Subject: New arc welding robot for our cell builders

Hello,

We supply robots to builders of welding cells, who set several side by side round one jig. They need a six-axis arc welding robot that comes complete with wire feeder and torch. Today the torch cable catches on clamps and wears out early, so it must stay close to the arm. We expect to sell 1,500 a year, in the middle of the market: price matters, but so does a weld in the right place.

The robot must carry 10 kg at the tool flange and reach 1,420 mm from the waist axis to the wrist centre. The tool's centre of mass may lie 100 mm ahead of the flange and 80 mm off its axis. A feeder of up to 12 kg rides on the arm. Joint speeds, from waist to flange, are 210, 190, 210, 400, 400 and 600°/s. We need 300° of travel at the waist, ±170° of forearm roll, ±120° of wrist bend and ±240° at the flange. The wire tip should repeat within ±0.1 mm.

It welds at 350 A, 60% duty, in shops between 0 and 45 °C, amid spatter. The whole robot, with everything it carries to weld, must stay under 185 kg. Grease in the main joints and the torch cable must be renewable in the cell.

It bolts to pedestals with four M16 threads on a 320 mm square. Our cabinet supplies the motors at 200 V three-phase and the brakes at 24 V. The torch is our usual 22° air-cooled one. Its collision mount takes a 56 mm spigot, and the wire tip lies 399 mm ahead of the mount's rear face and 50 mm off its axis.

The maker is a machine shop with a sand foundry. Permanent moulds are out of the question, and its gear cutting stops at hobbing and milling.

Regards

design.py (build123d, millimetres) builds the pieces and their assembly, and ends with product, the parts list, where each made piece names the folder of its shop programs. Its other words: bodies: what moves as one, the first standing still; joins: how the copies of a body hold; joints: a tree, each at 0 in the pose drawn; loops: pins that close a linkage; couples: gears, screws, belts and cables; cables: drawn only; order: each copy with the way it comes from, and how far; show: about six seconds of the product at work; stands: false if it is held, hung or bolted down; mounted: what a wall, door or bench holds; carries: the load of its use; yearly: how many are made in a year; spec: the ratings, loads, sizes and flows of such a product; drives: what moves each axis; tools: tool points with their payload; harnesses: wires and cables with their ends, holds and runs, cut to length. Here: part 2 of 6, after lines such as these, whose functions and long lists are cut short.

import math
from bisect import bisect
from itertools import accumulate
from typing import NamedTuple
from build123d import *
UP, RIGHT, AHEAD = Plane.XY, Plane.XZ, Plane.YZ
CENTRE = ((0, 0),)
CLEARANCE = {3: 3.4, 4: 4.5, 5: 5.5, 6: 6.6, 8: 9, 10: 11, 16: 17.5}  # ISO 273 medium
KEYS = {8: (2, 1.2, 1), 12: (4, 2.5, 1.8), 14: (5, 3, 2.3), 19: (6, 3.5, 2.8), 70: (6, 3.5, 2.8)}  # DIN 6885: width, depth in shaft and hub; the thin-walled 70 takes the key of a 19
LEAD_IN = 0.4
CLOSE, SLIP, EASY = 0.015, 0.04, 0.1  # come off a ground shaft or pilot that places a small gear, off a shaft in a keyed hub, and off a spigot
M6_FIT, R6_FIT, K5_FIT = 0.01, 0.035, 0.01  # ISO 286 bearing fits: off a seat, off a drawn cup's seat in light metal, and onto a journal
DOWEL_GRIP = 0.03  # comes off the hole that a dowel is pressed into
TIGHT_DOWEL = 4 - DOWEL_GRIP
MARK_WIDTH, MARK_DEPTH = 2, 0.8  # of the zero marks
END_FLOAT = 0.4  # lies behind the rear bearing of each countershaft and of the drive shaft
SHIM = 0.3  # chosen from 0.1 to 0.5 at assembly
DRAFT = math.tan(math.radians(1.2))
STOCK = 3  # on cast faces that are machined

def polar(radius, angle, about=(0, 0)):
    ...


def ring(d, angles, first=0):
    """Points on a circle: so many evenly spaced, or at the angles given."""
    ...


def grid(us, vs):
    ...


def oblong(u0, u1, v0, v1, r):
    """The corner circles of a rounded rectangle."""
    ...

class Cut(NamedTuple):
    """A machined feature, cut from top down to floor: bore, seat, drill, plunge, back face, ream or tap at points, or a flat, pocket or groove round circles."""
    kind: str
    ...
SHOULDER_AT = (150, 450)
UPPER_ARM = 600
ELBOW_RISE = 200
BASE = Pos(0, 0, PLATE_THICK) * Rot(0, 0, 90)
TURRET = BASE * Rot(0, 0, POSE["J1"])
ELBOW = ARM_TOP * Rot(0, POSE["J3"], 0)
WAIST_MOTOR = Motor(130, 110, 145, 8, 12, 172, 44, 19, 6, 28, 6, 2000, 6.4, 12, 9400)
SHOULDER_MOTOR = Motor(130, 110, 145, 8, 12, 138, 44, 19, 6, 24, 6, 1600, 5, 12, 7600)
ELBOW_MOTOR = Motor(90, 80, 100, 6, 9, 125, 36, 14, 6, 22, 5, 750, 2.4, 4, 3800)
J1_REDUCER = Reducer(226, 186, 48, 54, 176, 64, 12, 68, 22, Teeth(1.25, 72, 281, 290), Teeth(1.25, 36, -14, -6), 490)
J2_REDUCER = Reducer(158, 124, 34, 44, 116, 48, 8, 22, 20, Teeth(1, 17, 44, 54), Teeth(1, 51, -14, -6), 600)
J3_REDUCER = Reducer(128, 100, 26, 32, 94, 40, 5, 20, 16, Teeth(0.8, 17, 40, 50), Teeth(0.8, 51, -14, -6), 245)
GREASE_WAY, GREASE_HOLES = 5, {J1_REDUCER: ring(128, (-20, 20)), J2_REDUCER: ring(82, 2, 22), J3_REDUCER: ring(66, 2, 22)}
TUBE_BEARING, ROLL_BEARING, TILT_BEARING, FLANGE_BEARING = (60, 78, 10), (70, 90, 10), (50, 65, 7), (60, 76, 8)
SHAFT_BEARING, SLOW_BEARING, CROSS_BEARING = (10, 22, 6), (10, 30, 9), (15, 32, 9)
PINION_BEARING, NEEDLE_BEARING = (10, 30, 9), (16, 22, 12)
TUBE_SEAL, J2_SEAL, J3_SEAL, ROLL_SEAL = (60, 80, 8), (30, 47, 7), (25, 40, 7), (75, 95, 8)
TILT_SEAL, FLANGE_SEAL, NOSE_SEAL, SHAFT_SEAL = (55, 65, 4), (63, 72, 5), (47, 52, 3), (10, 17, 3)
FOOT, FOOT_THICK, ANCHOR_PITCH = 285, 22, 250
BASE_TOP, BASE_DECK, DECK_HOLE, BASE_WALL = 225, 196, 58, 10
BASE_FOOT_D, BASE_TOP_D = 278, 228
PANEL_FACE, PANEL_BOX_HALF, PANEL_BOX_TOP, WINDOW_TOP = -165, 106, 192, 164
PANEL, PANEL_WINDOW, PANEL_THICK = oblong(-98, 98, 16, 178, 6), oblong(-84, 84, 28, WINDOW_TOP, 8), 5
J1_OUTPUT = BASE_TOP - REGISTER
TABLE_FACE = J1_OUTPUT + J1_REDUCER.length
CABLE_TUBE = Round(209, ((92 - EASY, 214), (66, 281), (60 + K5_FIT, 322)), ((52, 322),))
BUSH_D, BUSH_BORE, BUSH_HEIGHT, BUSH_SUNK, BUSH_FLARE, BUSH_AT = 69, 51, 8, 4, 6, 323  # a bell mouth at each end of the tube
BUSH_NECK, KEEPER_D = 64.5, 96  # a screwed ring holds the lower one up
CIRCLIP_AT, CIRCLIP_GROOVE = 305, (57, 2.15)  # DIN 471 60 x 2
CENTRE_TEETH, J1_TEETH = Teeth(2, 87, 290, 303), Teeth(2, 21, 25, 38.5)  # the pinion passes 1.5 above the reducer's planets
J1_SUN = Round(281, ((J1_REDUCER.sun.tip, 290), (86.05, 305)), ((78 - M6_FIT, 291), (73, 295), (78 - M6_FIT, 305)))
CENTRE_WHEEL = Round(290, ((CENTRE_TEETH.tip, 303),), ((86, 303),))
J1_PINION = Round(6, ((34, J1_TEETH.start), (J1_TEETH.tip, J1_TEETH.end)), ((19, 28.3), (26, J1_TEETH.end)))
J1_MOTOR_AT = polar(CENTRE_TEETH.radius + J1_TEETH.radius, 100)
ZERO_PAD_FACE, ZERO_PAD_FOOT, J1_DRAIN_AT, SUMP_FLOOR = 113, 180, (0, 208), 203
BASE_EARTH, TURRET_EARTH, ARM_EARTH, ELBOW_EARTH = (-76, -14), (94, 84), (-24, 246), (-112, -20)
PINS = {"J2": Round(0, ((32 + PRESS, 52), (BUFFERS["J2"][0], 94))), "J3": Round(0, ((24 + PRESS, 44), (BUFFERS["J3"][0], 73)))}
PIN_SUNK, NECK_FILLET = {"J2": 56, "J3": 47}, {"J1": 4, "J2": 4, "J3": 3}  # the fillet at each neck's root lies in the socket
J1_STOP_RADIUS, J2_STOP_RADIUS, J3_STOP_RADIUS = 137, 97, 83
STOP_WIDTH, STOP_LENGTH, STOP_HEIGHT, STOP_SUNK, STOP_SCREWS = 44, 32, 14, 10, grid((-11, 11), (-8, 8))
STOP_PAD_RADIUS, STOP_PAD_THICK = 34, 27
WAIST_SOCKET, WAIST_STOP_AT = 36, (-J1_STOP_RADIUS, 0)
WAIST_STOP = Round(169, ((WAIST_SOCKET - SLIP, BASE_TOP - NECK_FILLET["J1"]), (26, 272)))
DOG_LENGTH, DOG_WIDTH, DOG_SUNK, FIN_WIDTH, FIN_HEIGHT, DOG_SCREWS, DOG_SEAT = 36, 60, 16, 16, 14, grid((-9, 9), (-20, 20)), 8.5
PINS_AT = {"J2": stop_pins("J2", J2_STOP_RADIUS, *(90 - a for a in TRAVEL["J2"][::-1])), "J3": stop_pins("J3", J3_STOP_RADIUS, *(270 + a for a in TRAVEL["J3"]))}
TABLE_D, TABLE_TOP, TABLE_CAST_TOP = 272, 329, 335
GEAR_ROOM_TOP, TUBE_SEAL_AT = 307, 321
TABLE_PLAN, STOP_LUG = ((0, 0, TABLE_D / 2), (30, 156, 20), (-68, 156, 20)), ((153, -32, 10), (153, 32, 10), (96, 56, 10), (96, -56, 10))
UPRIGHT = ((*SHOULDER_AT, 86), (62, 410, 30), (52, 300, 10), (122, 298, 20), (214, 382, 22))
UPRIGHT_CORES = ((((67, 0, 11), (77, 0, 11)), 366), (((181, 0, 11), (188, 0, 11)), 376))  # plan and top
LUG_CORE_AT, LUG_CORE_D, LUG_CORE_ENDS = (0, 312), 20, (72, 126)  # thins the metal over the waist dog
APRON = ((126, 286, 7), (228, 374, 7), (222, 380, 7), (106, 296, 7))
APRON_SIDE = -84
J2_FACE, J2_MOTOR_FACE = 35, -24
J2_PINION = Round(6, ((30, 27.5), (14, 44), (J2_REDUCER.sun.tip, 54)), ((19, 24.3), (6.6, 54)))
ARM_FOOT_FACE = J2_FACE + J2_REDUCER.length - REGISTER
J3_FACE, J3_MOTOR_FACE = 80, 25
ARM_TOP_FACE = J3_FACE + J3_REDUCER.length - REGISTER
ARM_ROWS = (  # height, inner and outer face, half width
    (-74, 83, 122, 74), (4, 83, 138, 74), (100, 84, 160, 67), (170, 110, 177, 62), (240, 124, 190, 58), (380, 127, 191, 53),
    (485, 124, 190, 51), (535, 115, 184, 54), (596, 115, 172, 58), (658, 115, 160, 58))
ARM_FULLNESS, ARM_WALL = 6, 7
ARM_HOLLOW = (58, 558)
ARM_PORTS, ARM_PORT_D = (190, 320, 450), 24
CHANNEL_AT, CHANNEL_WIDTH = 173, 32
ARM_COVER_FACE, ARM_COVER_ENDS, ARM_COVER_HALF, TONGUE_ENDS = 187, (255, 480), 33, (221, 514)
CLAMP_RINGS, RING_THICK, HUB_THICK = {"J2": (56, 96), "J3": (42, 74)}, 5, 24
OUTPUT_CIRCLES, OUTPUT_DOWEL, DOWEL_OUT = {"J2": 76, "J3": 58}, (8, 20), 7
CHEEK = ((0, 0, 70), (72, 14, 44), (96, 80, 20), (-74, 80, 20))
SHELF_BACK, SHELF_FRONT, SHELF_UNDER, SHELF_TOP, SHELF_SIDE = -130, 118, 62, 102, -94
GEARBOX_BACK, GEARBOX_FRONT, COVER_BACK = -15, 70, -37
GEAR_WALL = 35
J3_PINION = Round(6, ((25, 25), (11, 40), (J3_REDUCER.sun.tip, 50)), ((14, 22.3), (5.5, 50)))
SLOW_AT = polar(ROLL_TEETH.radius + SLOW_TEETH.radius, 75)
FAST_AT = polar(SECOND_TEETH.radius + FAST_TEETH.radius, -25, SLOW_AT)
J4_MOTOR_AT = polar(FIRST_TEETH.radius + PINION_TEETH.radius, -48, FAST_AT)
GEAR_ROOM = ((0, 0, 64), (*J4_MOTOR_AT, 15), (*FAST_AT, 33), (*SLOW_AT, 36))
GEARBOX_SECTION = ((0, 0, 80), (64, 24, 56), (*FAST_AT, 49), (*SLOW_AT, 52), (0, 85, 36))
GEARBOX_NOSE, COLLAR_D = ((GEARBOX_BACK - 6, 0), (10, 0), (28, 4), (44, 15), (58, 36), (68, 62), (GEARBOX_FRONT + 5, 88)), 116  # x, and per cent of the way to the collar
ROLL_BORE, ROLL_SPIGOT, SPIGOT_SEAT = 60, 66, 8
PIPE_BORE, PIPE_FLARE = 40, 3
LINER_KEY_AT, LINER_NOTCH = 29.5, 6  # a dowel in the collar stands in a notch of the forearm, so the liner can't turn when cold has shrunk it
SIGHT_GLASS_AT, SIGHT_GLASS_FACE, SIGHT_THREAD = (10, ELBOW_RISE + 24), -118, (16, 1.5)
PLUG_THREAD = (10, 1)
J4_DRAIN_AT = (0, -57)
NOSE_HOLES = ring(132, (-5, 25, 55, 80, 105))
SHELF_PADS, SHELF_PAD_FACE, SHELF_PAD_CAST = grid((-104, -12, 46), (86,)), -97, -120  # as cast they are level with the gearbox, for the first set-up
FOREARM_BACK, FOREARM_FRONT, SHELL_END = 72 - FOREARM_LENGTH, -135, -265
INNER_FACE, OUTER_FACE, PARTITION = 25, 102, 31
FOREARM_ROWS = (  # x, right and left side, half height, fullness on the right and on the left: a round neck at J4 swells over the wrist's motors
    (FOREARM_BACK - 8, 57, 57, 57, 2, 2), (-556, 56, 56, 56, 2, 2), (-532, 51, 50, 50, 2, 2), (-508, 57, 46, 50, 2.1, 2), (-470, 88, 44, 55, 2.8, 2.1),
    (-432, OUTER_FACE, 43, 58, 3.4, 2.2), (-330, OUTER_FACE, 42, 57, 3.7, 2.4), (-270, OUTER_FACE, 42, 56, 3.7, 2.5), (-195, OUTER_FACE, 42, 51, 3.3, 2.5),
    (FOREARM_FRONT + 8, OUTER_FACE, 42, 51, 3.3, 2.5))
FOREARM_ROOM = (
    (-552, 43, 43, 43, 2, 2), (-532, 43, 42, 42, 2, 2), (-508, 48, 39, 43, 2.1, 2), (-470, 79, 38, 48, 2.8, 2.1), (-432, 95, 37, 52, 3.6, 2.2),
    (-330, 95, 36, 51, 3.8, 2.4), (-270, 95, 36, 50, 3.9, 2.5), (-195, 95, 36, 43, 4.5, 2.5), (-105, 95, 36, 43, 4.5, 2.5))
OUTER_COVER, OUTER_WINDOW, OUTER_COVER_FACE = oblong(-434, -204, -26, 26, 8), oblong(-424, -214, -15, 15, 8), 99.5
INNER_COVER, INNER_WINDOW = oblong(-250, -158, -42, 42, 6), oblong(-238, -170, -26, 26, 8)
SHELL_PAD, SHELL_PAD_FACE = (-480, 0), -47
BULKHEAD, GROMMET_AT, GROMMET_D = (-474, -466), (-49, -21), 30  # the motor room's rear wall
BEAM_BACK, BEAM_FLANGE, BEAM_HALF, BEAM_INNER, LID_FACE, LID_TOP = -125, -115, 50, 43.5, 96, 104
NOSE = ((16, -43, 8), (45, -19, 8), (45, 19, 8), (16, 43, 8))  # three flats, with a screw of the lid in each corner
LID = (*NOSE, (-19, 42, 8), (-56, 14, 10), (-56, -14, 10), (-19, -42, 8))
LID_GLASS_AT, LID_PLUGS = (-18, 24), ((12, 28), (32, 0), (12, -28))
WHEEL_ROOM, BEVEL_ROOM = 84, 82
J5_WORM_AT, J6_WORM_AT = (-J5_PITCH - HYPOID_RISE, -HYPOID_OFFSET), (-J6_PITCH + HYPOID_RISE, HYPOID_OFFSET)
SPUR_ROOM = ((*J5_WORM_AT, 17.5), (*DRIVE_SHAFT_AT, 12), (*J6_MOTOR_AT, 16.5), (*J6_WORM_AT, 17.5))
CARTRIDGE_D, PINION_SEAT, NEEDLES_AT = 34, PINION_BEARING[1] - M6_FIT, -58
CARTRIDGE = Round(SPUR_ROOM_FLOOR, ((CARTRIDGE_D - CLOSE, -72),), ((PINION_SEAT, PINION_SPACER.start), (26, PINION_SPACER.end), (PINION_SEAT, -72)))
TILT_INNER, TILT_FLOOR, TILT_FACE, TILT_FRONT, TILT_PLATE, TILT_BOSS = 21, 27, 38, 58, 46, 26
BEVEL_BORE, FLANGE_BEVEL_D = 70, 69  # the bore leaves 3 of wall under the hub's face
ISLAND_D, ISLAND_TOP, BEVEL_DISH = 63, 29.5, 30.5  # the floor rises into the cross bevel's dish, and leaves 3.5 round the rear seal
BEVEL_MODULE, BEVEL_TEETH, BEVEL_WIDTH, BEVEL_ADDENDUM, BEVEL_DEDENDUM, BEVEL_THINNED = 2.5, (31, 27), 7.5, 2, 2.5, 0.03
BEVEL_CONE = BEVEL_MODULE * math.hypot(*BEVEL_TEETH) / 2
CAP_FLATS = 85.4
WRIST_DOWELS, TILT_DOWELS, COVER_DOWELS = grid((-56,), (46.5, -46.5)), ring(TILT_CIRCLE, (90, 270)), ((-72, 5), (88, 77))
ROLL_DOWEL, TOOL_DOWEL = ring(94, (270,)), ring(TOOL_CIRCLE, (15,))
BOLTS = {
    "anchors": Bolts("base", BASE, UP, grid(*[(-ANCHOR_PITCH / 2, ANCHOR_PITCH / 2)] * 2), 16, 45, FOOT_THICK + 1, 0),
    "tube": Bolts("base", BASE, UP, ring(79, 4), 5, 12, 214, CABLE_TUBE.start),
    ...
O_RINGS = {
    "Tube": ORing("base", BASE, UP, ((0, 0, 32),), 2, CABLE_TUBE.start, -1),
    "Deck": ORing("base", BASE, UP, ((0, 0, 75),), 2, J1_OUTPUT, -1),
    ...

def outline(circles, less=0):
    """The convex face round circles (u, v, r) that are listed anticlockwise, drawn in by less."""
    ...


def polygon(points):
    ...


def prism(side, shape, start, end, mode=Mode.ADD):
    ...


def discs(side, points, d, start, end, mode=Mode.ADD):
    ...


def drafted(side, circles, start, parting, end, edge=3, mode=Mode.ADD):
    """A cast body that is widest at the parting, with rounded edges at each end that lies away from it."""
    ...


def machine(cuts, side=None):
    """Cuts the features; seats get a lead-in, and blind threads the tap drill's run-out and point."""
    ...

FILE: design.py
def contour(start, steps, way, lead=LEAD_IN):
    """The (r, z) points along turned steps, with a lead-in on each outer corner; way is 1 outside and -1 inside."""
    points, radii = [], [d / 2 for d, _ in steps]
    for k, (r, (_, end)) in enumerate(zip(radii, steps)):
        before = lead if k == 0 else min(lead, max(0, way * (r - radii[k - 1]) - 0.1))
        after = lead if k == len(steps) - 1 else min(lead, max(0, way * (r - radii[k + 1]) - 0.1))
        points += [(r - way * before, start), (r, start + before)] if before else [(r, start)]
        points += [(r, end - after), (r - way * after, end)] if after else [(r, end)]
        start = end
    return points


def profile(shape):
    """The outside and inside contours of a Round."""
    return contour(shape.start, shape.outside, 1), contour(shape.start, shape.inside, -1)


def turn(outside, inside=()):
    inside = inside or [(0, outside[0][1]), (0, outside[-1][1])]
    revolve(Plane.XZ * polygon([*outside, *inside[::-1]]), Axis.Z)


def half_gap(module, count, r, backlash):
    """Half the angle of an involute tooth gap at radius r; 20 degrees pressure angle."""
    involute = lambda a: math.tan(a) - a
    pitch, pressure = module * count / 2, math.radians(20)
    return math.degrees(math.pi / 2 / count + backlash / 2 / pitch - involute(pressure) + involute(math.acos(min(1, pitch * math.cos(pressure) / r))))


def gap_face(flank):
    """A tooth gap from the points of one flank, root first; the last four are an arc and its run-out."""
    other = [(x, -y) for x, y in flank]
    rim = [Edge.make_line(flank[0], other[0]), Edge.make_line(flank[-1], other[-1])]
    for points in flank, other:
        rim += [Edge.make_three_point_arc(*points[-4:-1]), Edge.make_line(*points[-2:])]
        rim += [Edge.make_line(*points[:2])] if len(points) > 4 else []
    return Face(Wire(rim))


def hob(teeth):
    """Spur teeth, one of them on +x. They are finish-hobbed, not ground"""
    root, tip = teeth.radius - 1.25 * teeth.module, teeth.tip / 2
    low = max(root, teeth.radius * math.cos(math.radians(20)))
    radii = [root] * (low > root) + [low, teeth.radius, tip + 0.05, tip + 0.3 * teeth.module]
    gap = gap_face([polar(r, half_gap(teeth.module, teeth.count, r, teeth.backlash)) for r in radii])
    prism(UP, [Rot(0, 0, 360 * (k + 0.5) / teeth.count) * gap for k in range(teeth.count)], teeth.start, teeth.end, Mode.SUBTRACT)


def bevel_angle(count):
    return math.asin(BEVEL_MODULE * count / 2 / BEVEL_CONE)


def bevel_plane(count):
    """The plane that touches the back cone on +x, with its origin on the axis."""
    angle = bevel_angle(count)
    return Plane((0, 0, BEVEL_CONE / math.cos(angle)), (math.cos(angle), 0, -math.sin(angle)), (math.sin(angle), 0, math.cos(angle)))


def bevel_flank(count):
    """Points of a gap's involute flank in that plane, from its root to past its tip."""
    pitch = BEVEL_CONE * math.tan(bevel_angle(count))
    radii = [pitch - BEVEL_DEDENDUM + k / 8 * (BEVEL_DEDENDUM + BEVEL_ADDENDUM + 0.5) for k in range(9)]
    return [polar(r, half_gap(BEVEL_MODULE, 2 * pitch / BEVEL_MODULE, r, BEVEL_THINNED)) for r in radii]


def bevel_tips(count):
    """The small and the large end of the tip cone, whose apex is the origin."""
    angle = bevel_angle(count)
    r, z = BEVEL_CONE * math.sin(angle) + BEVEL_ADDENDUM * math.cos(angle), BEVEL_CONE * math.cos(angle) - BEVEL_ADDENDUM * math.sin(angle)
    return [(r * k, z * k) for k in (1 - BEVEL_WIDTH / BEVEL_CONE, 1)]


def bevel_teeth(count):
    flanks = [[Vector(x, k * y) for x, y in bevel_flank(count)] for k in (1, -1)]
    large = bevel_plane(count) * Face(Wire([*map(Edge.make_spline, flanks), *(Edge.make_line(flanks[0][k], flanks[1][k]) for k in (0, -1))]))
    gap = Solid.make_loft([large.outer_wire().scale(k, about=(0, 0, 0)) for k in (0.7, 1.16)], ruled=True)
    gap = gap.split(Plane.XY.offset(bevel_tips(count)[0][1]))
    add([Rot(0, 0, 360 * k / count) * gap for k in range(count)], mode=Mode.SUBTRACT)


def keyway(bore, start, end):
    width, _, depth = KEYS[bore]
    prism(UP, polygon([(0, -width / 2), (bore / 2 + depth, -width / 2), (bore / 2 + depth, width / 2), (0, width / 2)]), start, end, Mode.SUBTRACT)


def keyseat(shaft, middle, length):
    width, depth, _ = KEYS[shaft]
    return Cut("pocket", AHEAD, tuple((0, middle + k * (length - width) / 2, width / 2) for k in (-1, 1)), 0, shaft / 2, shaft / 2 - depth)


def fold(plane, a, b, angle, thick):
    """Adds a bend, inside radius one thickness, to the edge a-b of a sheet that lies to its right; gives the next flange's plane."""
    a, b = plane.from_local_coords(a), plane.from_local_coords(b)
    axis = Axis(a + plane.z_dir * (2 * thick if angle > 0 else -thick), (b - a) * angle)
    revolve(polygon([a, b, b + plane.z_dir * thick, a + plane.z_dir * thick]), axis, abs(angle))
    spin = Axis((0, 0, 0), axis.direction)
    return Plane(axis.position + (a - axis.position).rotate(spin, abs(angle)), b - a, plane.z_dir.rotate(spin, abs(angle)))


def tab(width, length, corner=0):
    """A flange's outline, with its two free corners rounded."""
    face = polygon([(0, 0), (width, 0), (width, length), (0, length)])
    return face.fillet_2d(corner, face.vertices().sort_by(Axis.Y)[-2:]) if corner else face


def arch(fine, ways):
    """A spline through evenly spaced points of a finely drawn curve, with the directions at its ends."""
    run = [0, *accumulate((b - a).length for a, b in zip(fine, fine[1:]))]
    spots = [(bisect(run, s := run[-1] * k / 16) - 1, s) for k in range(1, 16)]
    points = [fine[0], *(fine[i] + (fine[i + 1] - fine[i]) * ((s - run[i]) / (run[i + 1] - run[i])) for i, s in spots), fine[-1]]
    return Edge.make_spline(points, [way.normalized() * (run[-1] / 16) for way in ways], parameters=list(range(17)), scale=False)


def arm_section(z, inner, outer, half, lean):
    """A nearly rectangular section of the upper arm; both halves lean in from the parting at x = 0."""
    middle, thick, rim = (inner + outer) / 2, (outer - inner) / 2, []
    for high in half, -half:
        turns = [k * math.pi / 400 for k in range(401)]
        rise = [abs(math.sin(t)) ** (2 / ARM_FULLNESS) if 0 < k < 400 else 0 for k, t in enumerate(turns)]
        fine = [Vector(high * r, (thick - lean * half * r) * math.copysign(abs(math.cos(t)) ** (2 / ARM_FULLNESS), math.cos(t)) - middle, z) for t, r in zip(turns, rise)]
        rim.append(arch(fine, [Vector(way * high, -lean * half, 0) for way in (1, -1)]))
    return Face(Wire(rim))


def even(rows, count):
    """So many rows at even steps, on curves that pass through the given rows and never overshoot them."""
    steps = [math.hypot(b[0] - a[0], max(abs(v - u) for u, v in zip(a[1:], b[1:]))) for a, b in zip(rows, rows[1:])]
    rates = [[(v - u) / h for u, v in zip(a, b)] for a, b, h in zip(rows, rows[1:], steps)]
    slopes = [rates[0], *([2 * p * q / (p + q) if p * q > 0 else 0 for p, q in zip(a, b)] for a, b in zip(rates, rates[1:])), rates[-1]]
    out = []
    for i in range(count):
        s, k = i * sum(steps) / (count - 1), 0
        while k < len(steps) - 1 and s > steps[k]:
            s, k = s - steps[k], k + 1
        t, h = s / steps[k], steps[k]
        out.append([(1 + 2 * t) * (1 - t) ** 2 * a + t * (1 - t) ** 2 * h * p + t * t * (3 - 2 * t) * b + t * t * (t - 1) * h * q
                    for a, b, p, q in zip(rows[k], rows[k + 1], slopes[k], slopes[k + 1])])
    return out


def barrel(tip, hub):
    """Rows that close an end of the upper arm round its joint."""
    depth, rows = math.copysign(tip[3], hub[0] - tip[0]), []
    for width in (0.12, 0.3, 0.5, 0.7, 0.87, 0.97):
        along = depth * (1 - math.sqrt(1 - width * width))
        rows.append((tip[0] + along, tip[1], tip[2] + (hub[2] - tip[2]) * along / (hub[0] - tip[0]), tip[3] * width))
    return rows


def forearm_section(x, right, left, half, right_fullness, left_fullness):
    """An oval whose sides lean in from the parting at z = 0."""
    middle, wide, rim = (left - right) / 2, (left + right) / 2, []
    lean = 2 * DRAFT * half
    for high in half, -half:
        fine = []
        for k in range(401):
            across, up = polar(1, 180 * k / 400)
            power = 2 / (left_fullness if across > 0 else right_fullness)
            rise = up ** power if 0 < k < 400 else 0
            fine.append(Vector(x, middle + math.copysign((wide - lean * rise * (1 - rise / 2)) * abs(across) ** power, across), high * rise))
        rim.append(arch(fine, [Vector(0, -lean, way * high) for way in (1, -1)]))
    return Face(Wire(rim))


def between_ends(start, end, parting, reach=300):
    """Two end faces that lean in from the parting, as the outline (along, across the parting) of all between them."""
    lean = DRAFT * reach
    return [(start, parting), (start + lean, parting - reach), (end - lean, parting - reach), (end, parting), (end - lean, parting + reach), (start + lean, parting + reach)]


# ================================================================ castings: the body as moulded, the room that cores leave, the machining
def port(side, at, top, face, floor, thread=PLUG_THREAD):
    """A spot face and a thread for a DIN 908 plug or a sight glass."""
    return [Cut("bore", side, (at,), thread[0] + 8, top, face), Cut("tap", side, (at,), thread[0], face, floor, fine=thread[1])]


def outlet(side, at, top, face, room):
    """A plugged passage by which old grease leaves as new grease is pumped in."""
    spot, thread = port(side, at, top, face, face + math.copysign(10, room - face))
    return [spot, thread._replace(blind=True), Cut("drill", side, (at,), PLUG_THREAD[0] - PLUG_THREAD[1], face, room)]


def earth_hole(at, face, down, side=UP):
    return Cut("tap", side, (at,), 6, face, face + 11 * down, True)


def zero_mark(side, start, end, face, down):
    """A groove that meets its mate across a joint at zero; that settles the motor's turn, and its encoder the rest."""
    return Cut("pocket", side, ((*start, MARK_WIDTH / 2), (*end, MARK_WIDTH / 2)), 0, face, face + down * MARK_DEPTH)


def pin_seats(axis, face):
    return Cut("seat", RIGHT, PINS_AT[axis], round(PINS[axis].outside[0][0]), face, face - PIN_SUNK[axis])


def block_pocket(side, block, face, floor):
    return Cut("pocket", side, tuple((u, v, r + SLIP) for u, v, r in block), 0, face, floor)


def input_cuts(motor, o_ring, seal, face, motor_face, bolts):
    """The seats for a motor, its lip seal and the reducer on one axis."""
    return [
        *o_ring.seat(face - 17),
        Cut("seat", RIGHT, CENTRE, motor.pilot, motor_face, motor_face + 4),
        Cut("seat", RIGHT, CENTRE, seal[1], motor_face + 4, motor_face + 17),
        Cut("bore", RIGHT, CENTRE, seal[1] - 6, motor_face + 17, face - 16),
        Cut("tap", RIGHT, bolts.at, bolts.d, motor_face, motor_face + bolts.tapped().floor, True)]


def stay_holes(name, frame):
    """The threads for a cable stay, in its link's own coordinates."""
    holes, place = BOLTS[name].tapped(), frame.inverse() * BOLTS[name].frame
    top, floor = ([(place * Pos(*p, z)).position for p in holes.at] for z in (holes.top, holes.floor))
    return holes._replace(at=tuple((p.X, p.Y) for p in top), top=round(top[0].Z), floor=round(floor[0].Z))


def base_body():
    with BuildPart() as body:
        drafted(UP, oblong(-FOOT / 2, FOOT / 2, -FOOT / 2, FOOT / 2, 18), -STOCK, -STOCK, FOOT_THICK)
        turn([(BASE_FOOT_D / 2, -STOCK), (BASE_TOP_D / 2, BASE_TOP + STOCK)])
        fillet([e for e in body.edges().filter_by(GeomType.CIRCLE) if abs(e.center().Z - FOOT_THICK) < 0.01 and e.radius > 100], 2)
        drafted(UP, oblong(PANEL_FACE - 6, -40, -PANEL_BOX_HALF, PANEL_BOX_HALF, 14), -STOCK, -STOCK, PANEL_BOX_TOP, 8)
        drafted(UP, oblong(PANEL_FACE + 0.5, -90, -42, 42, 18), PANEL_BOX_TOP - 12, PANEL_BOX_TOP - 12, BASE_TOP + STOCK, 0)
    return body.part


def base_room():
    with BuildPart() as room:
        turn([(BASE_FOOT_D / 2 - BASE_WALL, -STOCK), (BASE_TOP_D / 2 - BASE_WALL + 3, BASE_DECK - STOCK)])
        fillet(room.edges().sort_by(Axis.Z)[-1], 10)
        prism(AHEAD, outline(PANEL_WINDOW), PANEL_FACE - 20, -50)
    return room.part


SUMP_AT = GREASE_HOLES[J1_REDUCER][0][0] - 1
DECK_CUTS = [
    Cut("bore", UP, CENTRE, 180, BASE_DECK - STOCK, BASE_DECK), stay_holes("base stay", BASE), earth_hole(BASE_EARTH, BASE_DECK, 1), BOLTS["keeper"].tapped(),
    Cut("flat", UP, oblong(-170, 170, -170, 170, 32), 0, BASE_TOP + STOCK, BASE_TOP),
    Cut("seat", UP, CENTRE, J1_REDUCER.output, BASE_TOP, J1_OUTPUT),
    Cut("seat", UP, CENTRE, 92, J1_OUTPUT, CABLE_TUBE.start),
    Cut("bore", UP, CENTRE, DECK_HOLE, CABLE_TUBE.start, BASE_DECK - STOCK),
    BOLTS["tube"].tapped(), BOLTS["J1 output"].tapped(), O_RINGS["Tube"].groove(), O_RINGS["Deck"].groove(),
    Cut("seat", UP, CENTRE, BUSH_D, BASE_DECK, BASE_DECK + BUSH_SUNK), Cut("seat", UP, (WAIST_STOP_AT,), WAIST_SOCKET, BASE_TOP, WAIST_STOP.start),
    BOLTS["waist stop"].clear(WAIST_STOP.start, WINDOW_TOP),
    Cut("pocket", UP, tuple((*at, 6.5) for at in GREASE_HOLES[J1_REDUCER]), 0, J1_OUTPUT, SUMP_FLOOR),  # a sump under the reducer, into which the tube's seat drains too
    Cut("pocket", UP, ((44, 0, 6.5), (SUMP_AT, 0, 6.5)), 0, J1_OUTPUT, BOLTS["tube"].seat)]
FOOT_CUTS = [
    Cut("flat", UP, oblong(-235, 215, -200, 200, 32), 0, -STOCK, 0), BOLTS["anchors"].clear(0, FOOT_THICK),
    Cut("flat", AHEAD, oblong(-175, 175, -60, 250, 32), 0, PANEL_FACE - 6, PANEL_FACE), BOLTS["panel"].tapped(),
    Cut("pocket", AHEAD, oblong(-10, 10, ZERO_PAD_FOOT, BASE_TOP + 12, 7), 0, ZERO_PAD_FACE + 8, ZERO_PAD_FACE), zero_mark(AHEAD, (0, BASE_TOP - 6), (0, BASE_TOP), ZERO_PAD_FACE, -1),
    *outlet(AHEAD, J1_DRAIN_AT, ZERO_PAD_FACE, ZERO_PAD_FACE, SUMP_AT + 3)[1:],
    Cut("plunge", UP, BOLTS["anchors"].at, 32, FOOT_THICK, FOOT_THICK - 2)]
BASE_CUTS = DECK_CUTS + FOOT_CUTS


def make_base():
    with BuildPart() as base:
        add(base_body())
        add(base_room(), mode=Mode.SUBTRACT)
        machine(BASE_CUTS)
    return base.part


def turret_body():
    with BuildPart() as body:
        prism(UP, outline(TABLE_PLAN) + outline(STOP_LUG), TABLE_FACE - 10, TABLE_CAST_TOP + 5)
        prism(AHEAD, polygon([p[::-1] for p in between_ends(TABLE_FACE - 5.5, TABLE_CAST_TOP, 0)]), -200, 200, Mode.INTERSECT)
        drafted(RIGHT, UPRIGHT, J2_MOTOR_FACE - STOCK, 0, J2_FACE + STOCK, 7)
        drafted(RIGHT, APRON, APRON_SIDE, 0, 0)
        brace = [(222, 236, 368, 486, 0), (223, 235, 369, 478, J2_MOTOR_FACE - STOCK), (224, 234, 370, 386, APRON_SIDE + 3)]
        loft([RIGHT.offset(row[4]) * outline(oblong(*row[:4], 4), 0.5) for row in brace], ruled=True)
    return body.part


def turret_room():
    with BuildPart() as room:
        discs(UP, CENTRE, J1_REDUCER.spigot - 2 * STOCK, TABLE_FACE - 40, GEAR_ROOM_TOP - STOCK)
        fillet(room.edges().sort_by(Axis.Z)[-1], 5)
        discs(UP, CENTRE, 58, TABLE_FACE, TABLE_CAST_TOP + 30)
        for plan, top in UPRIGHT_CORES:
            prism(UP, outline(plan), TABLE_FACE - 40, top)
            fillet(room.edges().filter_by_position(Axis.Z, top - 0.1, top + 0.1), 6)
        with BuildPart() as finger:
            discs(AHEAD, (LUG_CORE_AT,), LUG_CORE_D, *LUG_CORE_ENDS)
            fillet(finger.edges().sort_by(Axis.X)[-1], 6)
    return room.part


J1_PLUG_AT, J2_PLUG_AT, EYE_AT = (-58, -58), (SHOULDER_AT[0], -23), (SHOULDER_AT[0], 8)
J1_OUTLET_AT, J1_OUTLET_FACE, J2_OUTLET_AT, J2_OUTLET_FACE = (J1_MOTOR_AT[0], 296), -174, (184, -23), 337
TURRET_CROWN = SHOULDER_AT[1] + UPRIGHT[0][2] - 2
WAIST_DOG, DOG_FLOOR = oblong(-DOG_LENGTH / 2, DOG_LENGTH / 2, -DOG_WIDTH / 2, DOG_WIDTH / 2, 5), TABLE_FACE + DOG_SUNK
TURRET_CUTS = [
    Cut("flat", UP, oblong(-190, 190, -190, 230, 32), 0, TABLE_FACE - 6, TABLE_FACE),
    *O_RINGS["J1 case"].seat(GEAR_ROOM_TOP), BOLTS["J1 case"].clear(TABLE_FACE, TABLE_CAST_TOP),
    *(cut.about(J1_STOP_RADIUS, 0) for cut in (block_pocket(UP, WAIST_DOG, TABLE_FACE, DOG_FLOOR), Cut("tap", UP, DOG_SCREWS, 8, DOG_FLOOR, DOG_FLOOR + 20, True))),
    Cut("seat", UP, CENTRE, TUBE_SEAL[1], GEAR_ROOM_TOP, TUBE_SEAL_AT), Cut("seat", UP, CENTRE, BUSH_D, TUBE_SEAL_AT, BUSH_AT + BUSH_SUNK),
    Cut("bore", UP, CENTRE, BUSH_NECK + 0.5, BUSH_AT + BUSH_SUNK, TABLE_CAST_TOP),
    *(Cut("flat", UP, plan, 0, TABLE_CAST_TOP, TABLE_TOP) for plan in (oblong(-170, 24, -170, 210, 11), oblong(-20, 48, 40, 210, 14), oblong(20, 120, 58, 210, 11))),
    *O_RINGS["J1 motor"].seat(TABLE_TOP - 4), Cut("bore", UP, (J1_MOTOR_AT,), 52, TABLE_TOP - 4, TABLE_FACE + 11),
    Cut("tap", UP, BOLTS["J1 motor"].at, 8, TABLE_TOP, TABLE_TOP - 16, True).about(*J1_MOTOR_AT),
    BOLTS["J1 case"].sunk(TABLE_CAST_TOP), BOLTS["hood"].tapped(), stay_holes("turret stay", TURRET), stay_holes("motor stay", TURRET), earth_hole(TURRET_EARTH, TABLE_TOP, -1),
    Cut("tap", UP, (J1_PLUG_AT,), PLUG_THREAD[0], TABLE_TOP, GEAR_ROOM_TOP, fine=PLUG_THREAD[1]),
    Cut("flat", UP, oblong(115, 185, -60, 50, 11), 0, TURRET_CROWN + 3, TURRET_CROWN), Cut("tap", UP, (EYE_AT,), 10, TURRET_CROWN, TURRET_CROWN - 20, True),
    Cut("tap", UP, (J2_PLUG_AT,), PLUG_THREAD[0], TURRET_CROWN, TURRET_CROWN - 24, fine=PLUG_THREAD[1]),
    Cut("flat", RIGHT, oblong(10, 280, TABLE_CAST_TOP + 1, 580, 11), 0, J2_FACE + STOCK, J2_FACE),
    Cut("pocket", RIGHT, oblong(-67, 67, -67, 67, 11), 0, J2_MOTOR_FACE - STOCK, J2_MOTOR_FACE).about(*SHOULDER_AT),
    *(cut.about(*SHOULDER_AT) for cut in (
        *input_cuts(SHOULDER_MOTOR, O_RINGS["J2 case"], J2_SEAL, J2_FACE, J2_MOTOR_FACE, BOLTS["J2 motor"]), BOLTS["J2 case"].tapped(),
        pin_seats("J2", J2_FACE), zero_mark(RIGHT, (0, 78), (0, 87), J2_FACE, -1))),
    BOLTS["hood ear"].tapped(), *outlet(RIGHT, J1_OUTLET_AT, J1_OUTLET_FACE - 2, J1_OUTLET_FACE, -130), *outlet(UP, J2_OUTLET_AT, J2_OUTLET_FACE - 20, J2_OUTLET_FACE, 403)]


def make_turret():
    with BuildPart() as turret:
        add(turret_body())
        add(turret_room(), mode=Mode.SUBTRACT)
        machine(TURRET_CUTS)
    return turret.part


def arm_rows():
    return even([*barrel(*ARM_ROWS[:2]), *ARM_ROWS[1:-1], *barrel(ARM_ROWS[-1], ARM_ROWS[-2])[::-1]], 44)

def upper_arm_body():
    with BuildPart() as body:
        loft([arm_section(*row, 1.5 * DRAFT) for row in arm_rows()])
        for face, z, hub, stop in (ARM_FOOT_FACE, 0, 63, J2_STOP_RADIUS), (ARM_TOP_FACE, UPPER_ARM, 49, -J3_STOP_RADIUS):
            with BuildPart():  # a pad for the reducer's flange and the stop block
                prism(RIGHT, outline(((0, z, hub), (0, z + stop, STOP_PAD_RADIUS))), face - 6, face + 28)
                prism(UP, polygon([(x, -s) for s, x in between_ends(face - 3.5, face + 60, 0)]), z - 150, z + 150, Mode.INTERSECT)
    return body.part


def upper_arm_room():
    with BuildPart() as room:
        loft([arm_section(z, inner + ARM_WALL + 2, outer - ARM_WALL, half - ARM_WALL, DRAFT) for z, inner, outer, half in arm_rows() if ARM_HOLLOW[0] < z < ARM_HOLLOW[1]])
        prism(UP, outline(oblong(-30, 30, -220, CHANNEL_WIDTH / 2 + ARM_WALL - CHANNEL_AT, 20)), 0, UPPER_ARM, Mode.SUBTRACT)
        for face, low, high in (ARM_FOOT_FACE, 0, J2_STOP_RADIUS + STOP_PAD_RADIUS), (ARM_TOP_FACE, UPPER_ARM - J3_STOP_RADIUS - STOP_PAD_RADIUS, UPPER_ARM):
            prism(AHEAD, outline(oblong(-face - STOP_PAD_THICK, -face, low, high, 8)), -80, 80, Mode.SUBTRACT)  # a thick wall behind each stop block
        discs(RIGHT, grid((0,), ARM_PORTS), ARM_PORT_D, 90, 142)
    return room.part


def upper_arm_channel():
    with BuildPart() as channel:
        prism(UP, outline(((0, -CHANNEL_AT, CHANNEL_WIDTH / 2), (0, -CHANNEL_AT - 30, CHANNEL_WIDTH / 2))), 0, UPPER_ARM)
        discs(RIGHT, CENTRE, 92, ARM_FOOT_FACE + HUB_THICK + STOCK, CHANNEL_AT + 50)
        discs(RIGHT, ((0, UPPER_ARM),), 70, ARM_TOP_FACE + HUB_THICK + STOCK, CHANNEL_AT + 50)
    return channel.part


STOP_BLOCK = oblong(-STOP_WIDTH / 2, STOP_WIDTH / 2, -STOP_LENGTH / 2, STOP_LENGTH / 2, 5)


def hub_cuts(axis, reducer, face, outside, stop):
    """The register, dowels and screws of a reducer's output, the stop block's pocket, the grease inlet with its channel, and the recess for the clamp ring."""
    bolts, gland, floor = BOLTS[f"{axis} output"], O_RINGS[f"{axis} grease"], face + HUB_THICK
    return [
        Cut("seat", RIGHT, CENTRE, reducer.output, face, bolts.joint), bolts.clear(bolts.joint, floor + STOCK),
        Cut("ream", RIGHT, ring(OUTPUT_CIRCLES[axis], 2), OUTPUT_DOWEL[0] - DOWEL_GRIP, bolts.joint, bolts.joint + OUTPUT_DOWEL[1] - DOWEL_OUT, True),
        block_pocket(RIGHT, STOP_BLOCK, face, face + STOP_SUNK).about(0, stop), BOLTS[f"{axis} stop"].tapped(face + STOP_PAD_THICK).about(0, stop),
        gland.step(), Cut("pocket", RIGHT, gland.grown(-1), 0, gland.floor, bolts.joint + GREASE_WAY), Cut("drill", RIGHT, CENTRE, GREASE_WAY, bolts.joint + GREASE_WAY, floor),
        Cut("bore", RIGHT, CENTRE, CLAMP_RINGS[axis][1] + 2, outside, floor), Cut("tap", RIGHT, CENTRE, PLUG_THREAD[0], floor, floor - 10, True, PLUG_THREAD[1])]


UPPER_ARM_CUTS = [
    Cut("flat", RIGHT, oblong(-120, 120, -140, 190, 32), 0, ARM_FOOT_FACE - 4, ARM_FOOT_FACE), *hub_cuts("J2", J2_REDUCER, ARM_FOOT_FACE, 152, J2_STOP_RADIUS),
    *(cut.about(0, UPPER_ARM) for cut in (
        Cut("flat", RIGHT, oblong(-110, 110, -180, 125, 32), 0, ARM_TOP_FACE - 4, ARM_TOP_FACE), *hub_cuts("J3", J3_REDUCER, ARM_TOP_FACE, 182, -J3_STOP_RADIUS))),
    Cut("pocket", RIGHT, oblong(-ARM_COVER_HALF - 1, ARM_COVER_HALF + 1, ARM_COVER_ENDS[0] - 44, ARM_COVER_ENDS[1] + 44, 11), 0, ARM_COVER_FACE + 5, ARM_COVER_FACE),
    BOLTS["arm cover"].tapped(), earth_hole(ARM_EARTH, ARM_COVER_FACE, -1, RIGHT)]


def make_upper_arm():
    with BuildPart() as arm:
        add(upper_arm_body())
        add(upper_arm_room(), mode=Mode.SUBTRACT)
        add(upper_arm_channel(), mode=Mode.SUBTRACT)
        machine(UPPER_ARM_CUTS)
    return arm.part


def gearbox_section(x, percent):
    k = percent / 100
    return AHEAD.offset(x) * Pos(0, ELBOW_RISE) * outline([((1 - k) * u, (1 - k) * v, (1 - k) * r + k * COLLAR_D / 2) for u, v, r in GEARBOX_SECTION])


def elbow_body():
    with BuildPart() as body:
        loft([gearbox_section(*row) for row in even(GEARBOX_NOSE, 16)])
        drafted(RIGHT, oblong(GEARBOX_BACK - 22, GEAR_WALL + 17, SHELF_UNDER + 10, ELBOW_RISE - 40, 18), -52, 0, 44, 15)
        prism(UP, polygon(between_ends(GEARBOX_BACK - 5, GEARBOX_FRONT + 4, 0)), 0, 400, Mode.INTERSECT)
        drafted(RIGHT, oblong(SHELF_BACK, SHELF_FRONT + 5, SHELF_UNDER, SHELF_TOP + 5, 15), SHELF_SIDE, 0, J3_FACE - 6, 10)
        drafted(RIGHT, CHEEK, J3_MOTOR_FACE - STOCK, J3_MOTOR_FACE - STOCK, J3_FACE + STOCK, 5)
        for x, z in SHELF_PADS:
            drafted(RIGHT, oblong(x - 9, x + 9, z - 8, z + 8, 5), SHELF_PAD_CAST, SHELF_SIDE + 2, SHELF_SIDE + 2, 0)
    return body.part


def elbow_room():
    with BuildPart() as room:
        prism(AHEAD, Pos(0, ELBOW_RISE) * outline(GEAR_ROOM, 2), GEARBOX_BACK - 35, GEAR_WALL - STOCK)
        discs(AHEAD, ((0, ELBOW_RISE),), 78, 0, GEARBOX_FRONT + 30)
    return room.part


def elbow_pocket():
    """It lightens the shelf from below"""
    with BuildPart() as pocket:
        prism(UP, outline(oblong(-84, 98, -16, 82, 14)), SHELF_UNDER - 22, SHELF_TOP - 12)
        fillet(pocket.edges().group_by(Axis.Z)[-1], 5)
    return pocket.part


def blind_seats(points, bearing, top, down, play=0):
    """Sliding seats for the countershafts' bearings, relieved behind their inner rings."""
    back = top + down * bearing[2]
    floor = back + down * play
    return [Cut("seat", AHEAD, points, bearing[1], top, floor), Cut("bore", AHEAD, points, round(0.8 * bearing[1]), floor, back + down)]


J3_PLUG_AT, J3_PLUG_FACE, J4_PLUG_AT, J4_PLUG_FACE = (0, 12 - J3_FACE), -66, (12, 18), ELBOW_RISE + 118
J3_OUTLET_AT, J3_OUTLET_FACE = J3_PLUG_AT[::-1], J3_PLUG_FACE
ELBOW_CUTS = [
    Cut("flat", RIGHT, oblong(-150, 170, -125, 155, 32), 0, J3_FACE + STOCK, J3_FACE),
    Cut("pocket", RIGHT, oblong(-47, 47, -47, 47, 9), 0, J3_MOTOR_FACE - STOCK, J3_MOTOR_FACE),
    *input_cuts(ELBOW_MOTOR, O_RINGS["J3 case"], J3_SEAL, J3_FACE, J3_MOTOR_FACE, BOLTS["J3 motor"]), BOLTS["J3 case"].tapped(),
    pin_seats("J3", J3_FACE), zero_mark(RIGHT, (0, -62), (0, -71), J3_FACE, -1),
    *(Cut("flat", RIGHT, oblong(-26, 26, -26, 26, 11), 0, SHELF_PAD_CAST, SHELF_PAD_FACE).about(*at) for at in SHELF_PADS), BOLTS["side cover"].tapped()._replace(at=SHELF_PADS),
    Cut("flat", UP, oblong(SHELF_BACK - 30, GEARBOX_BACK - 27, -110, 125, 11), 0, SHELF_TOP + 5, SHELF_TOP),
    BOLTS["bracket"].tapped(), stay_holes("front stay", ELBOW), stay_holes("rear stay", ELBOW), earth_hole(ELBOW_EARTH, SHELF_TOP, -1),
    Cut("flat", AHEAD, oblong(-150, 170, 10, 160, 32), 0, SHELF_FRONT + 5, SHELF_FRONT), BOLTS["guard"].tapped(),
    Cut("pocket", AHEAD, oblong(-100, -26, SHELF_TOP, SHELF_TOP + 23, 11), 0, SHELF_FRONT, GEARBOX_FRONT + 2),
    *(cut.about(0, ELBOW_RISE) for cut in (
        Cut("flat", AHEAD, oblong(-110, 145, -87, 150, 11), 0, GEARBOX_BACK - 5, GEARBOX_BACK),
        Cut("pocket", AHEAD, GEAR_ROOM, 0, GEARBOX_BACK, GEAR_WALL), *blind_seats((FAST_AT,), SHAFT_BEARING, GEAR_WALL, 1), *blind_seats((SLOW_AT,), SLOW_BEARING, GEAR_WALL, 1),
        BOLTS["J4 cover"].tapped(), Cut("ream", AHEAD, COVER_DOWELS, TIGHT_DOWEL, GEARBOX_BACK, GEARBOX_BACK + 6, True),
        Cut("flat", AHEAD, oblong(-110, 110, -80, 125, 11), 0, GEARBOX_FRONT + 4, GEARBOX_FRONT),
        Cut("tap", AHEAD, NOSE_HOLES, 4, GEARBOX_FRONT, GEARBOX_FRONT - 8, True), zero_mark(AHEAD, (0, 60), (0, 78), GEARBOX_FRONT, -1),
        Cut("bore", AHEAD, CENTRE, 114, GEARBOX_FRONT, 56), Cut("seat", AHEAD, CENTRE, ROLL_SEAL[1], 56, 48),
        Cut("seat", AHEAD, CENTRE, ROLL_BEARING[1] - M6_FIT, 48, 38), Cut("bore", AHEAD, CENTRE, 85, 38, GEAR_WALL - 4))),
    *port(RIGHT, SIGHT_GLASS_AT, SIGHT_GLASS_FACE - 3, SIGHT_GLASS_FACE, -88, SIGHT_THREAD),
    *port(UP, J4_PLUG_AT, J4_PLUG_FACE + 3, J4_PLUG_FACE, J4_PLUG_FACE - 16), *port(UP, J3_PLUG_AT, J3_PLUG_FACE - 5, J3_PLUG_FACE, -48),
    *port(AHEAD, J3_OUTLET_AT, J3_OUTLET_FACE - 14, J3_OUTLET_FACE, -48)]


def make_elbow_housing():
    with BuildPart() as elbow:
        add(elbow_body())
        add([elbow_room(), elbow_pocket()], mode=Mode.SUBTRACT)
        machine(ELBOW_CUTS)
    return elbow.part


def gearbox_cover_body():
    with BuildPart() as body:
        drafted(AHEAD, GEARBOX_SECTION, COVER_BACK - 2, GEARBOX_BACK + 2, GEARBOX_BACK + 2, 8)
    return body.part


def hole_and_slot(dowels, face, floor, side=AHEAD):
    """For two dowels; the slot points at the hole, so their distance is free."""
    slot, hole = dowels
    angle = math.degrees(math.atan2(hole[1] - slot[1], hole[0] - slot[0]))
    return Cut("ream", side, (hole,), 4, face, floor, True), Cut("pocket", side, tuple((*polar(k * 0.6, angle, slot), 2) for k in (-1, 1)), 0, face, floor)


COVER_INNER_CUTS = [
    Cut("flat", AHEAD, oblong(-130, 170, -140, 170, 32), 0, GEARBOX_BACK + 2, GEARBOX_BACK), *blind_seats((SLOW_AT, FAST_AT), SHAFT_BEARING, GEARBOX_BACK, -1, END_FLOAT), O_RINGS["J4 cover"].groove(),
    *hole_and_slot(COVER_DOWELS, GEARBOX_BACK, GEARBOX_BACK - 6),
    Cut("drill", AHEAD, (J4_DRAIN_AT,), CLEARANCE[6], GEARBOX_BACK, COVER_BACK + 12),
    BOLTS["J4 cover"].clear(GEARBOX_BACK, COVER_BACK - 2)]
COVER_FACE_CUTS = [Cut("flat", AHEAD, oblong(-130, 170, -140, 170, 32), 0, COVER_BACK - 2, COVER_BACK), BOLTS["J4 cover"].sunk(COVER_BACK)]
COVER_SEAT_CUTS = [
    Cut("seat", AHEAD, CENTRE, ROLL_SEAL[1], COVER_BACK, -28), Cut("seat", AHEAD, CENTRE, ROLL_BEARING[1] - M6_FIT, -28, -18), Cut("bore", AHEAD, CENTRE, 85, -18, GEARBOX_BACK),
    *O_RINGS["J4 motor"].seat(COVER_BACK + 4), Cut("tap", AHEAD, (J4_DRAIN_AT,), PLUG_THREAD[0], COVER_BACK, COVER_BACK + 11, True, PLUG_THREAD[1]),
    *(cut.about(*J4_MOTOR_AT) for cut in (
        Cut("bore", AHEAD, CENTRE, 24, COVER_BACK + 4, GEARBOX_BACK),
        Cut("tap", AHEAD, BOLTS["J4 motor"].at, 5, COVER_BACK, COVER_BACK + BOLTS["J4 motor"].tapped().floor, True)))]
GEARBOX_COVER_CUTS = [*COVER_INNER_CUTS, *COVER_FACE_CUTS, *COVER_SEAT_CUTS]


def make_gearbox_cover():
    with BuildPart() as cover:
        add(gearbox_cover_body())
        machine(GEARBOX_COVER_CUTS)
    return cover.part


def forearm_body():
    with BuildPart() as body:
        loft([forearm_section(*row) for row in even(FOREARM_ROWS, 36)])
        drafted(UP, oblong(FOREARM_FRONT - 15, FOREARM_FRONT + 20, -OUTER_FACE - 0.6, -70, 4), -49.8, 0, 49.8, 2)  # lugs for the wrist's outer screws
        prism(RIGHT, polygon(between_ends(FOREARM_BACK - 4, FOREARM_FRONT + 4, 0)), -80, 120, Mode.INTERSECT)
        open_side = ((SHELL_END + 7, 10.5 - INNER_FACE, 8), (0, 10.5 - INNER_FACE, 8), (0, 70, 8), (SHELL_END - 7, 70, 8))
        loft([UP.offset(z) * outline(open_side, -DRAFT * abs(z)) for z in (-80, 0, 80)], ruled=True, mode=Mode.SUBTRACT)
        with BuildPart():
            prism(RIGHT, Pos(*SHELL_PAD) * outline(((0, 0, 14), (17, -10, 4), (21.5, 0, 0), (17, 10, 4))), SHELL_PAD_FACE - 3, SHELL_PAD_FACE + 8)
            prism(AHEAD, polygon(between_ends(0, 1.5 - SHELL_PAD_FACE, 0)), FOREARM_BACK, SHELL_END, Mode.INTERSECT)
    return body.part


def forearm_room():
    """A partition and a bulkhead close the motors' room off from the torch cable's way."""
    with BuildPart() as room:
        loft([forearm_section(*row) for row in even(FOREARM_ROOM, 36)])
        prism(UP, outline(oblong(BULKHEAD[0] + 2, 0, -PARTITION, -INNER_FACE, 2)), -80, 80, Mode.SUBTRACT)
        prism(UP, outline(oblong(*BULKHEAD, -OUTER_FACE, -INNER_FACE, 3)), -80, 80, Mode.SUBTRACT)
        discs(AHEAD, (GROMMET_AT,), GROMMET_D - 2 * STOCK, BULKHEAD[0] - 1, BULKHEAD[1] + 1)
        prism(UP, outline(oblong(SHELL_END + 30, 0, -INNER_FACE - 2, 80, 2)), -80, 80, Mode.SUBTRACT)
        discs(AHEAD, BOLTS["wrist inner"].at, 13, FOREARM_FRONT - 22, 0, Mode.SUBTRACT)
        discs(AHEAD, CENTRE, 54, FOREARM_BACK - 35, -540)
        prism(RIGHT, outline(OUTER_WINDOW), 85, OUTER_FACE + 4)
    return room.part


FOREARM_CUTS = [
    Cut("flat", AHEAD, oblong(-170, 50, -120, 120, 32), 0, FOREARM_FRONT + 4, FOREARM_FRONT),
    BOLTS["wrist inner"].tapped(), BOLTS["wrist outer"].clear(FOREARM_FRONT, FOREARM_FRONT - 15), *hole_and_slot(WRIST_DOWELS, FOREARM_FRONT, FOREARM_FRONT - 6),
    Cut("back face", AHEAD, grid((-108,), (-56, 56)), 50, BOLTS["wrist outer"].seat, BOLTS["wrist outer"].seat - 6),  # seats for the heads behind the outer lugs, clear of the wall
    Cut("plunge", AHEAD, (GROMMET_AT,), GROMMET_D, BULKHEAD[1], BULKHEAD[0] - 1),
    Cut("flat", AHEAD, oblong(-145, 140, -140, 140, 32), 0, FOREARM_BACK - 4, FOREARM_BACK),
    Cut("ream", AHEAD, ROLL_DOWEL, 4, FOREARM_BACK, FOREARM_BACK + 6, True), zero_mark(AHEAD, (0, 52), (0, 58), FOREARM_BACK, 1),
    Cut("seat", AHEAD, CENTRE, ROLL_SPIGOT, FOREARM_BACK, FOREARM_BACK + SPIGOT_SEAT), Cut("bore", AHEAD, CENTRE, ROLL_BORE, FOREARM_BACK + SPIGOT_SEAT, FOREARM_BACK + 17),
    Cut("pocket", AHEAD, tuple((u, 0, 2 + EASY) for u in (PIPE_BORE / 2, ROLL_BORE / 2)), 0, FOREARM_BACK + SPIGOT_SEAT, FOREARM_BACK + SPIGOT_SEAT + LINER_NOTCH),
    Cut("tap", AHEAD, BOLTS["forearm"].at, 6, FOREARM_BACK, FOREARM_BACK + 14, True),
    Cut("pocket", RIGHT, tuple((u, v, r + 0.5) for u, v, r in OUTER_COVER), 0, OUTER_FACE + 1, OUTER_COVER_FACE), BOLTS["outer cover"].tapped(92),
    Cut("flat", RIGHT, oblong(SHELL_END + 12, -100, -85, 85, 9), 0, INNER_FACE - STOCK, INNER_FACE),
    Cut("pocket", RIGHT, INNER_WINDOW, 0, INNER_FACE, PARTITION + 1), BOLTS["inner cover"].tapped(PARTITION),
    Cut("flat", RIGHT, oblong(-35, 45, -35, 35, 11), 0, SHELL_PAD_FACE - 2, SHELL_PAD_FACE).about(*SHELL_PAD), Cut("tap", RIGHT, (SHELL_PAD,), 6, SHELL_PAD_FACE, SHELL_PAD_FACE + 11)]


def make_forearm():
    with BuildPart() as forearm:
        add(forearm_body())
        add(forearm_room(), mode=Mode.SUBTRACT)
        machine(FOREARM_CUTS)
    return forearm.part


def wrist_beam_body():
    back = BEAM_BACK - 4
    with BuildPart() as body:
        drafted(RIGHT, (*NOSE, (back, BEAM_HALF - 7, 8), (back, 7 - BEAM_HALF, 8)), BEAM_INNER - 2, LID_FACE - 2, OUTER_FACE, 4)
        for k in 1, -1:  # a scoop above and one below the inner rib
            scoops = (BEAM_INNER - 3, ((-103, 35, 8), (-52, 35, 8), (-24, 62, 8), (-103, 62, 8))), (70, ((-97, 59, 8), (-62, 59, 8), (-50, 70, 8), (-97, 70, 8)))
            loft([RIGHT.offset(s) * outline([(u, k * v, r) for u, v, r in circles][::k]) for s, circles in scoops], ruled=True, mode=Mode.SUBTRACT)
        drafted(RIGHT, oblong(back - 8, BEAM_FLANGE + 2.5, -49.7, 49.7, 4), INNER_FACE, 50, 50, 2)
        loft([RIGHT.offset(s) * outline(oblong(back, front, -half, half, 5)) for s, front, half in ((34, -101, 27), (52, -82, 36))], ruled=True)
        prism(UP, polygon(between_ends(back, 100, 2 - LID_FACE)), -80, 80, Mode.INTERSECT)
    return body.part


def wrist_beam_room():
    with BuildPart() as room:
        loft([RIGHT.offset(s) * outline([(0, 0, r)]) for s, r in ((67, WHEEL_ROOM / 2 - 5), (OUTER_FACE, WHEEL_ROOM / 2 - 3))])
        fillet(room.edges().sort_by(Axis.Y)[-1], 4)
    return room.part


WORMS_AT = (J5_WORM_AT, J6_WORM_AT)
WRIST_BEAM_CUTS = [
    Cut("pocket", RIGHT, tuple((u, v, 11) for u, v, _ in LID), 0, OUTER_FACE, LID_FACE),
    Cut("bore", RIGHT, CENTRE, WHEEL_ROOM, LID_FACE, 64), Cut("seat", RIGHT, CENTRE, TILT_BEARING[1] - M6_FIT, 64, 57 - SHIM), O_RINGS["Lid"].step(), BOLTS["lid"].tapped(),
    Cut("flat", RIGHT, oblong(-99, 85, -85, 85, 11), 0, BEAM_INNER - 9, BEAM_INNER), zero_mark(RIGHT, (-46, 0), (-62, 0), BEAM_INNER, 1),
    Cut("seat", RIGHT, CENTRE, TILT_BEARING[1] - M6_FIT, BEAM_INNER, 55), Cut("bore", RIGHT, CENTRE, 61, 55, 58),
    Cut("flat", AHEAD, oblong(-170, 50, -120, 120, 32), 0, BEAM_BACK - 4, BEAM_BACK),
    Cut("pocket", AHEAD, SPUR_ROOM, 0, BEAM_BACK, BOLTS["cartridges"].joint), O_RINGS["Spur room"].step(),
    Cut("seat", AHEAD, WORMS_AT, CARTRIDGE_D, BOLTS["cartridges"].joint, CARTRIDGE.end),
    Cut("seat", AHEAD, WORMS_AT, NEEDLE_BEARING[1] - R6_FIT, CARTRIDGE.end, NEEDLES_AT + NEEDLE_BEARING[2]), Cut("bore", AHEAD, WORMS_AT, 18, NEEDLES_AT + NEEDLE_BEARING[2], -26),
    BOLTS["cartridges"].tapped(), BOLTS["wrist outer"].tapped(), BOLTS["wrist inner"].clear(BEAM_BACK, BEAM_FLANGE + 3),
    *hole_and_slot(WRIST_DOWELS, BEAM_BACK, BEAM_BACK + 6),
    *(Cut("pocket", RIGHT, oblong(BEAM_FLANGE, BEAM_FLANGE + 14, *ends, 4.5), 0, INNER_FACE, 38.5) for ends in ((-62, -32.5), (32.5, 62)))]


def make_wrist_beam():
    with BuildPart() as beam:
        add(wrist_beam_body())
        add(wrist_beam_room(), mode=Mode.SUBTRACT)
        machine(WRIST_BEAM_CUTS)
    return beam.part


def wrist_lid_body():
    with BuildPart() as body:
        drafted(RIGHT, LID, LID_FACE - 2, LID_FACE - 2, LID_TOP, 2)
    return body.part


WRIST_LID_CUTS = [
    Cut("flat", RIGHT, oblong(-140, 130, -105, 105, 32), 0, LID_FACE - 2, LID_FACE), BOLTS["lid"].sunk(LID_TOP), BOLTS["lid"].clear(),
    *port(RIGHT, LID_GLASS_AT, LID_TOP, LID_TOP - 1, LID_FACE, SIGHT_THREAD), *(cut for at in LID_PLUGS for cut in port(RIGHT, at, LID_TOP, LID_TOP - 1, LID_FACE))]


def make_wrist_lid():
    with BuildPart() as lid:
        add(wrist_lid_body())
        machine(WRIST_LID_CUTS)
    return lid.part


def tilt_housing_body():
    with BuildPart() as body:
        prism(RIGHT, outline(((0, 0, BEAM_HALF + 0.5), (TILT_PLATE + 4, 3.5 - BEAM_HALF, 4), (TILT_PLATE + 4, BEAM_HALF - 3.5, 4))), TILT_INNER - 2, TILT_FACE + 6)
        prism(AHEAD, polygon(between_ends(-TILT_FACE - 3, -TILT_INNER, 0)), -80, 80, Mode.INTERSECT)
        upper = ((50, 0, 0), (41.5, 20, 8), (22, 43, 8), (-36.5, 43, 8))
        plate = outline((*upper, (-45.5, 0, 0), *((u, -v, r) for u, v, r in upper[:0:-1])))
        for shape, back in (plate, TILT_PLATE), (outline([(0, 0, 40.5)]), TILT_BOSS - 3):
            with BuildPart():
                prism(AHEAD, shape, back - 2, TILT_FRONT + 5)
                prism(RIGHT, polygon(between_ends(back, TILT_FRONT + 3, 0, 100)), -80, 80, Mode.INTERSECT)
    return body.part


TILT_HOUSING_CUTS = [
    Cut("flat", AHEAD, oblong(-125, 125, -125, 125, 32), 0, TILT_FRONT + 3, TILT_FRONT),
    *O_RINGS["Cap"].seat(54), Cut("bore", AHEAD, CENTRE, BEVEL_BORE, 54, 31),
    Cut("seat", AHEAD, CENTRE, NOSE_SEAL[1], 31, 27.5), Cut("seat", AHEAD, CENTRE, NOSE_SEAL[0] + 1, 27.5, TILT_BOSS - 4), BOLTS["cap"].tapped(),
    Cut("flat", RIGHT, oblong(-85, 51, -85, 85, 11), 0, TILT_FACE + 8, TILT_FACE), Cut("bore", RIGHT, CENTRE, BEVEL_ROOM, TILT_FACE, ISLAND_TOP),
    Cut("flat", RIGHT, oblong(40, 72, -66, 66, 11), 0, TILT_FACE + 8, CAP_FLATS / 2),  # the flank that passes the wrist beam, flush with the cap's flat
    *(Cut("groove", RIGHT, ((0, 0, r),), 8, ISLAND_TOP, TILT_FLOOR) for r in (ISLAND_D / 2 + 4, BEVEL_ROOM / 2 - 4)),
    BOLTS["tilt"].clear(TILT_FACE, TILT_INNER), *hole_and_slot(TILT_DOWELS, TILT_FACE, TILT_FACE - 6, RIGHT), BOLTS["tilt"].sunk(TILT_INNER),
    *(Cut("pocket", RIGHT, ((-22, z, 5), (12, z, 3.5)), 0, TILT_INNER, TILT_INNER + 2) for z in (-31, 31))]


def make_tilt_housing():
    with BuildPart() as housing:
        add(tilt_housing_body())
        machine(TILT_HOUSING_CUTS)
    return housing.part


# ================================================================ turned pieces and gears
def turned(shape, cuts=(), teeth=None, key=None):
    """A turned piece with its holes, its spur teeth, and the keyway (bore, from, to) of its hub."""
    with BuildPart() as piece:
        turn(*profile(shape))
        if teeth:
            hob(teeth)
        if key:
            keyway(*key)
        machine(cuts)
    return piece.part


def axial(*cuts):
    """Features of a link's plane, as they lie in a turned piece."""
    return [cut._replace(side=UP) for cut in cuts]


CABLE_TUBE_CUTS = [BOLTS["tube"].clear(CABLE_TUBE.start, BOLTS["tube"].seat)]


def make_cable_tube():
    with BuildPart() as tube:
        turn(*profile(CABLE_TUBE))
        with BuildSketch(UP.offset(CIRCLIP_AT)):
            Circle(TUBE_BEARING[0])
            Circle(CIRCLIP_GROOVE[0] / 2, mode=Mode.SUBTRACT)
        extrude(amount=CIRCLIP_GROOVE[1], mode=Mode.SUBTRACT)
        machine(CABLE_TUBE_CUTS)
    return tube.part


def make_centre_gear():
    return turned(J1_SUN, teeth=J1_REDUCER.sun)


def make_centre_wheel():
    return turned(CENTRE_WHEEL, teeth=CENTRE_TEETH)


def make_j1_pinion():
    return turned(J1_PINION, teeth=J1_TEETH, key=(WAIST_MOTOR.shaft, J1_PINION.start, J1_PINION.end))


def chip_groove(shape):
    """The relief at the end of a blind keyway: diameter, from, to."""
    bore, floor = shape.inside[0]
    return bore + 2 * KEYS[bore][2] + 1, floor - 3, floor


def input_pinion(shape, teeth):
    with BuildPart() as pinion:
        turn(*profile(shape))
        discs(UP, CENTRE, *chip_groove(shape), Mode.SUBTRACT)
        keyway(shape.inside[0][0], shape.start, chip_groove(shape)[1])
        hob(teeth)
    return pinion.part


def make_j2_pinion():
    return input_pinion(J2_PINION, J2_REDUCER.sun)


def make_j3_pinion():
    return input_pinion(J3_PINION, J3_REDUCER.sun)
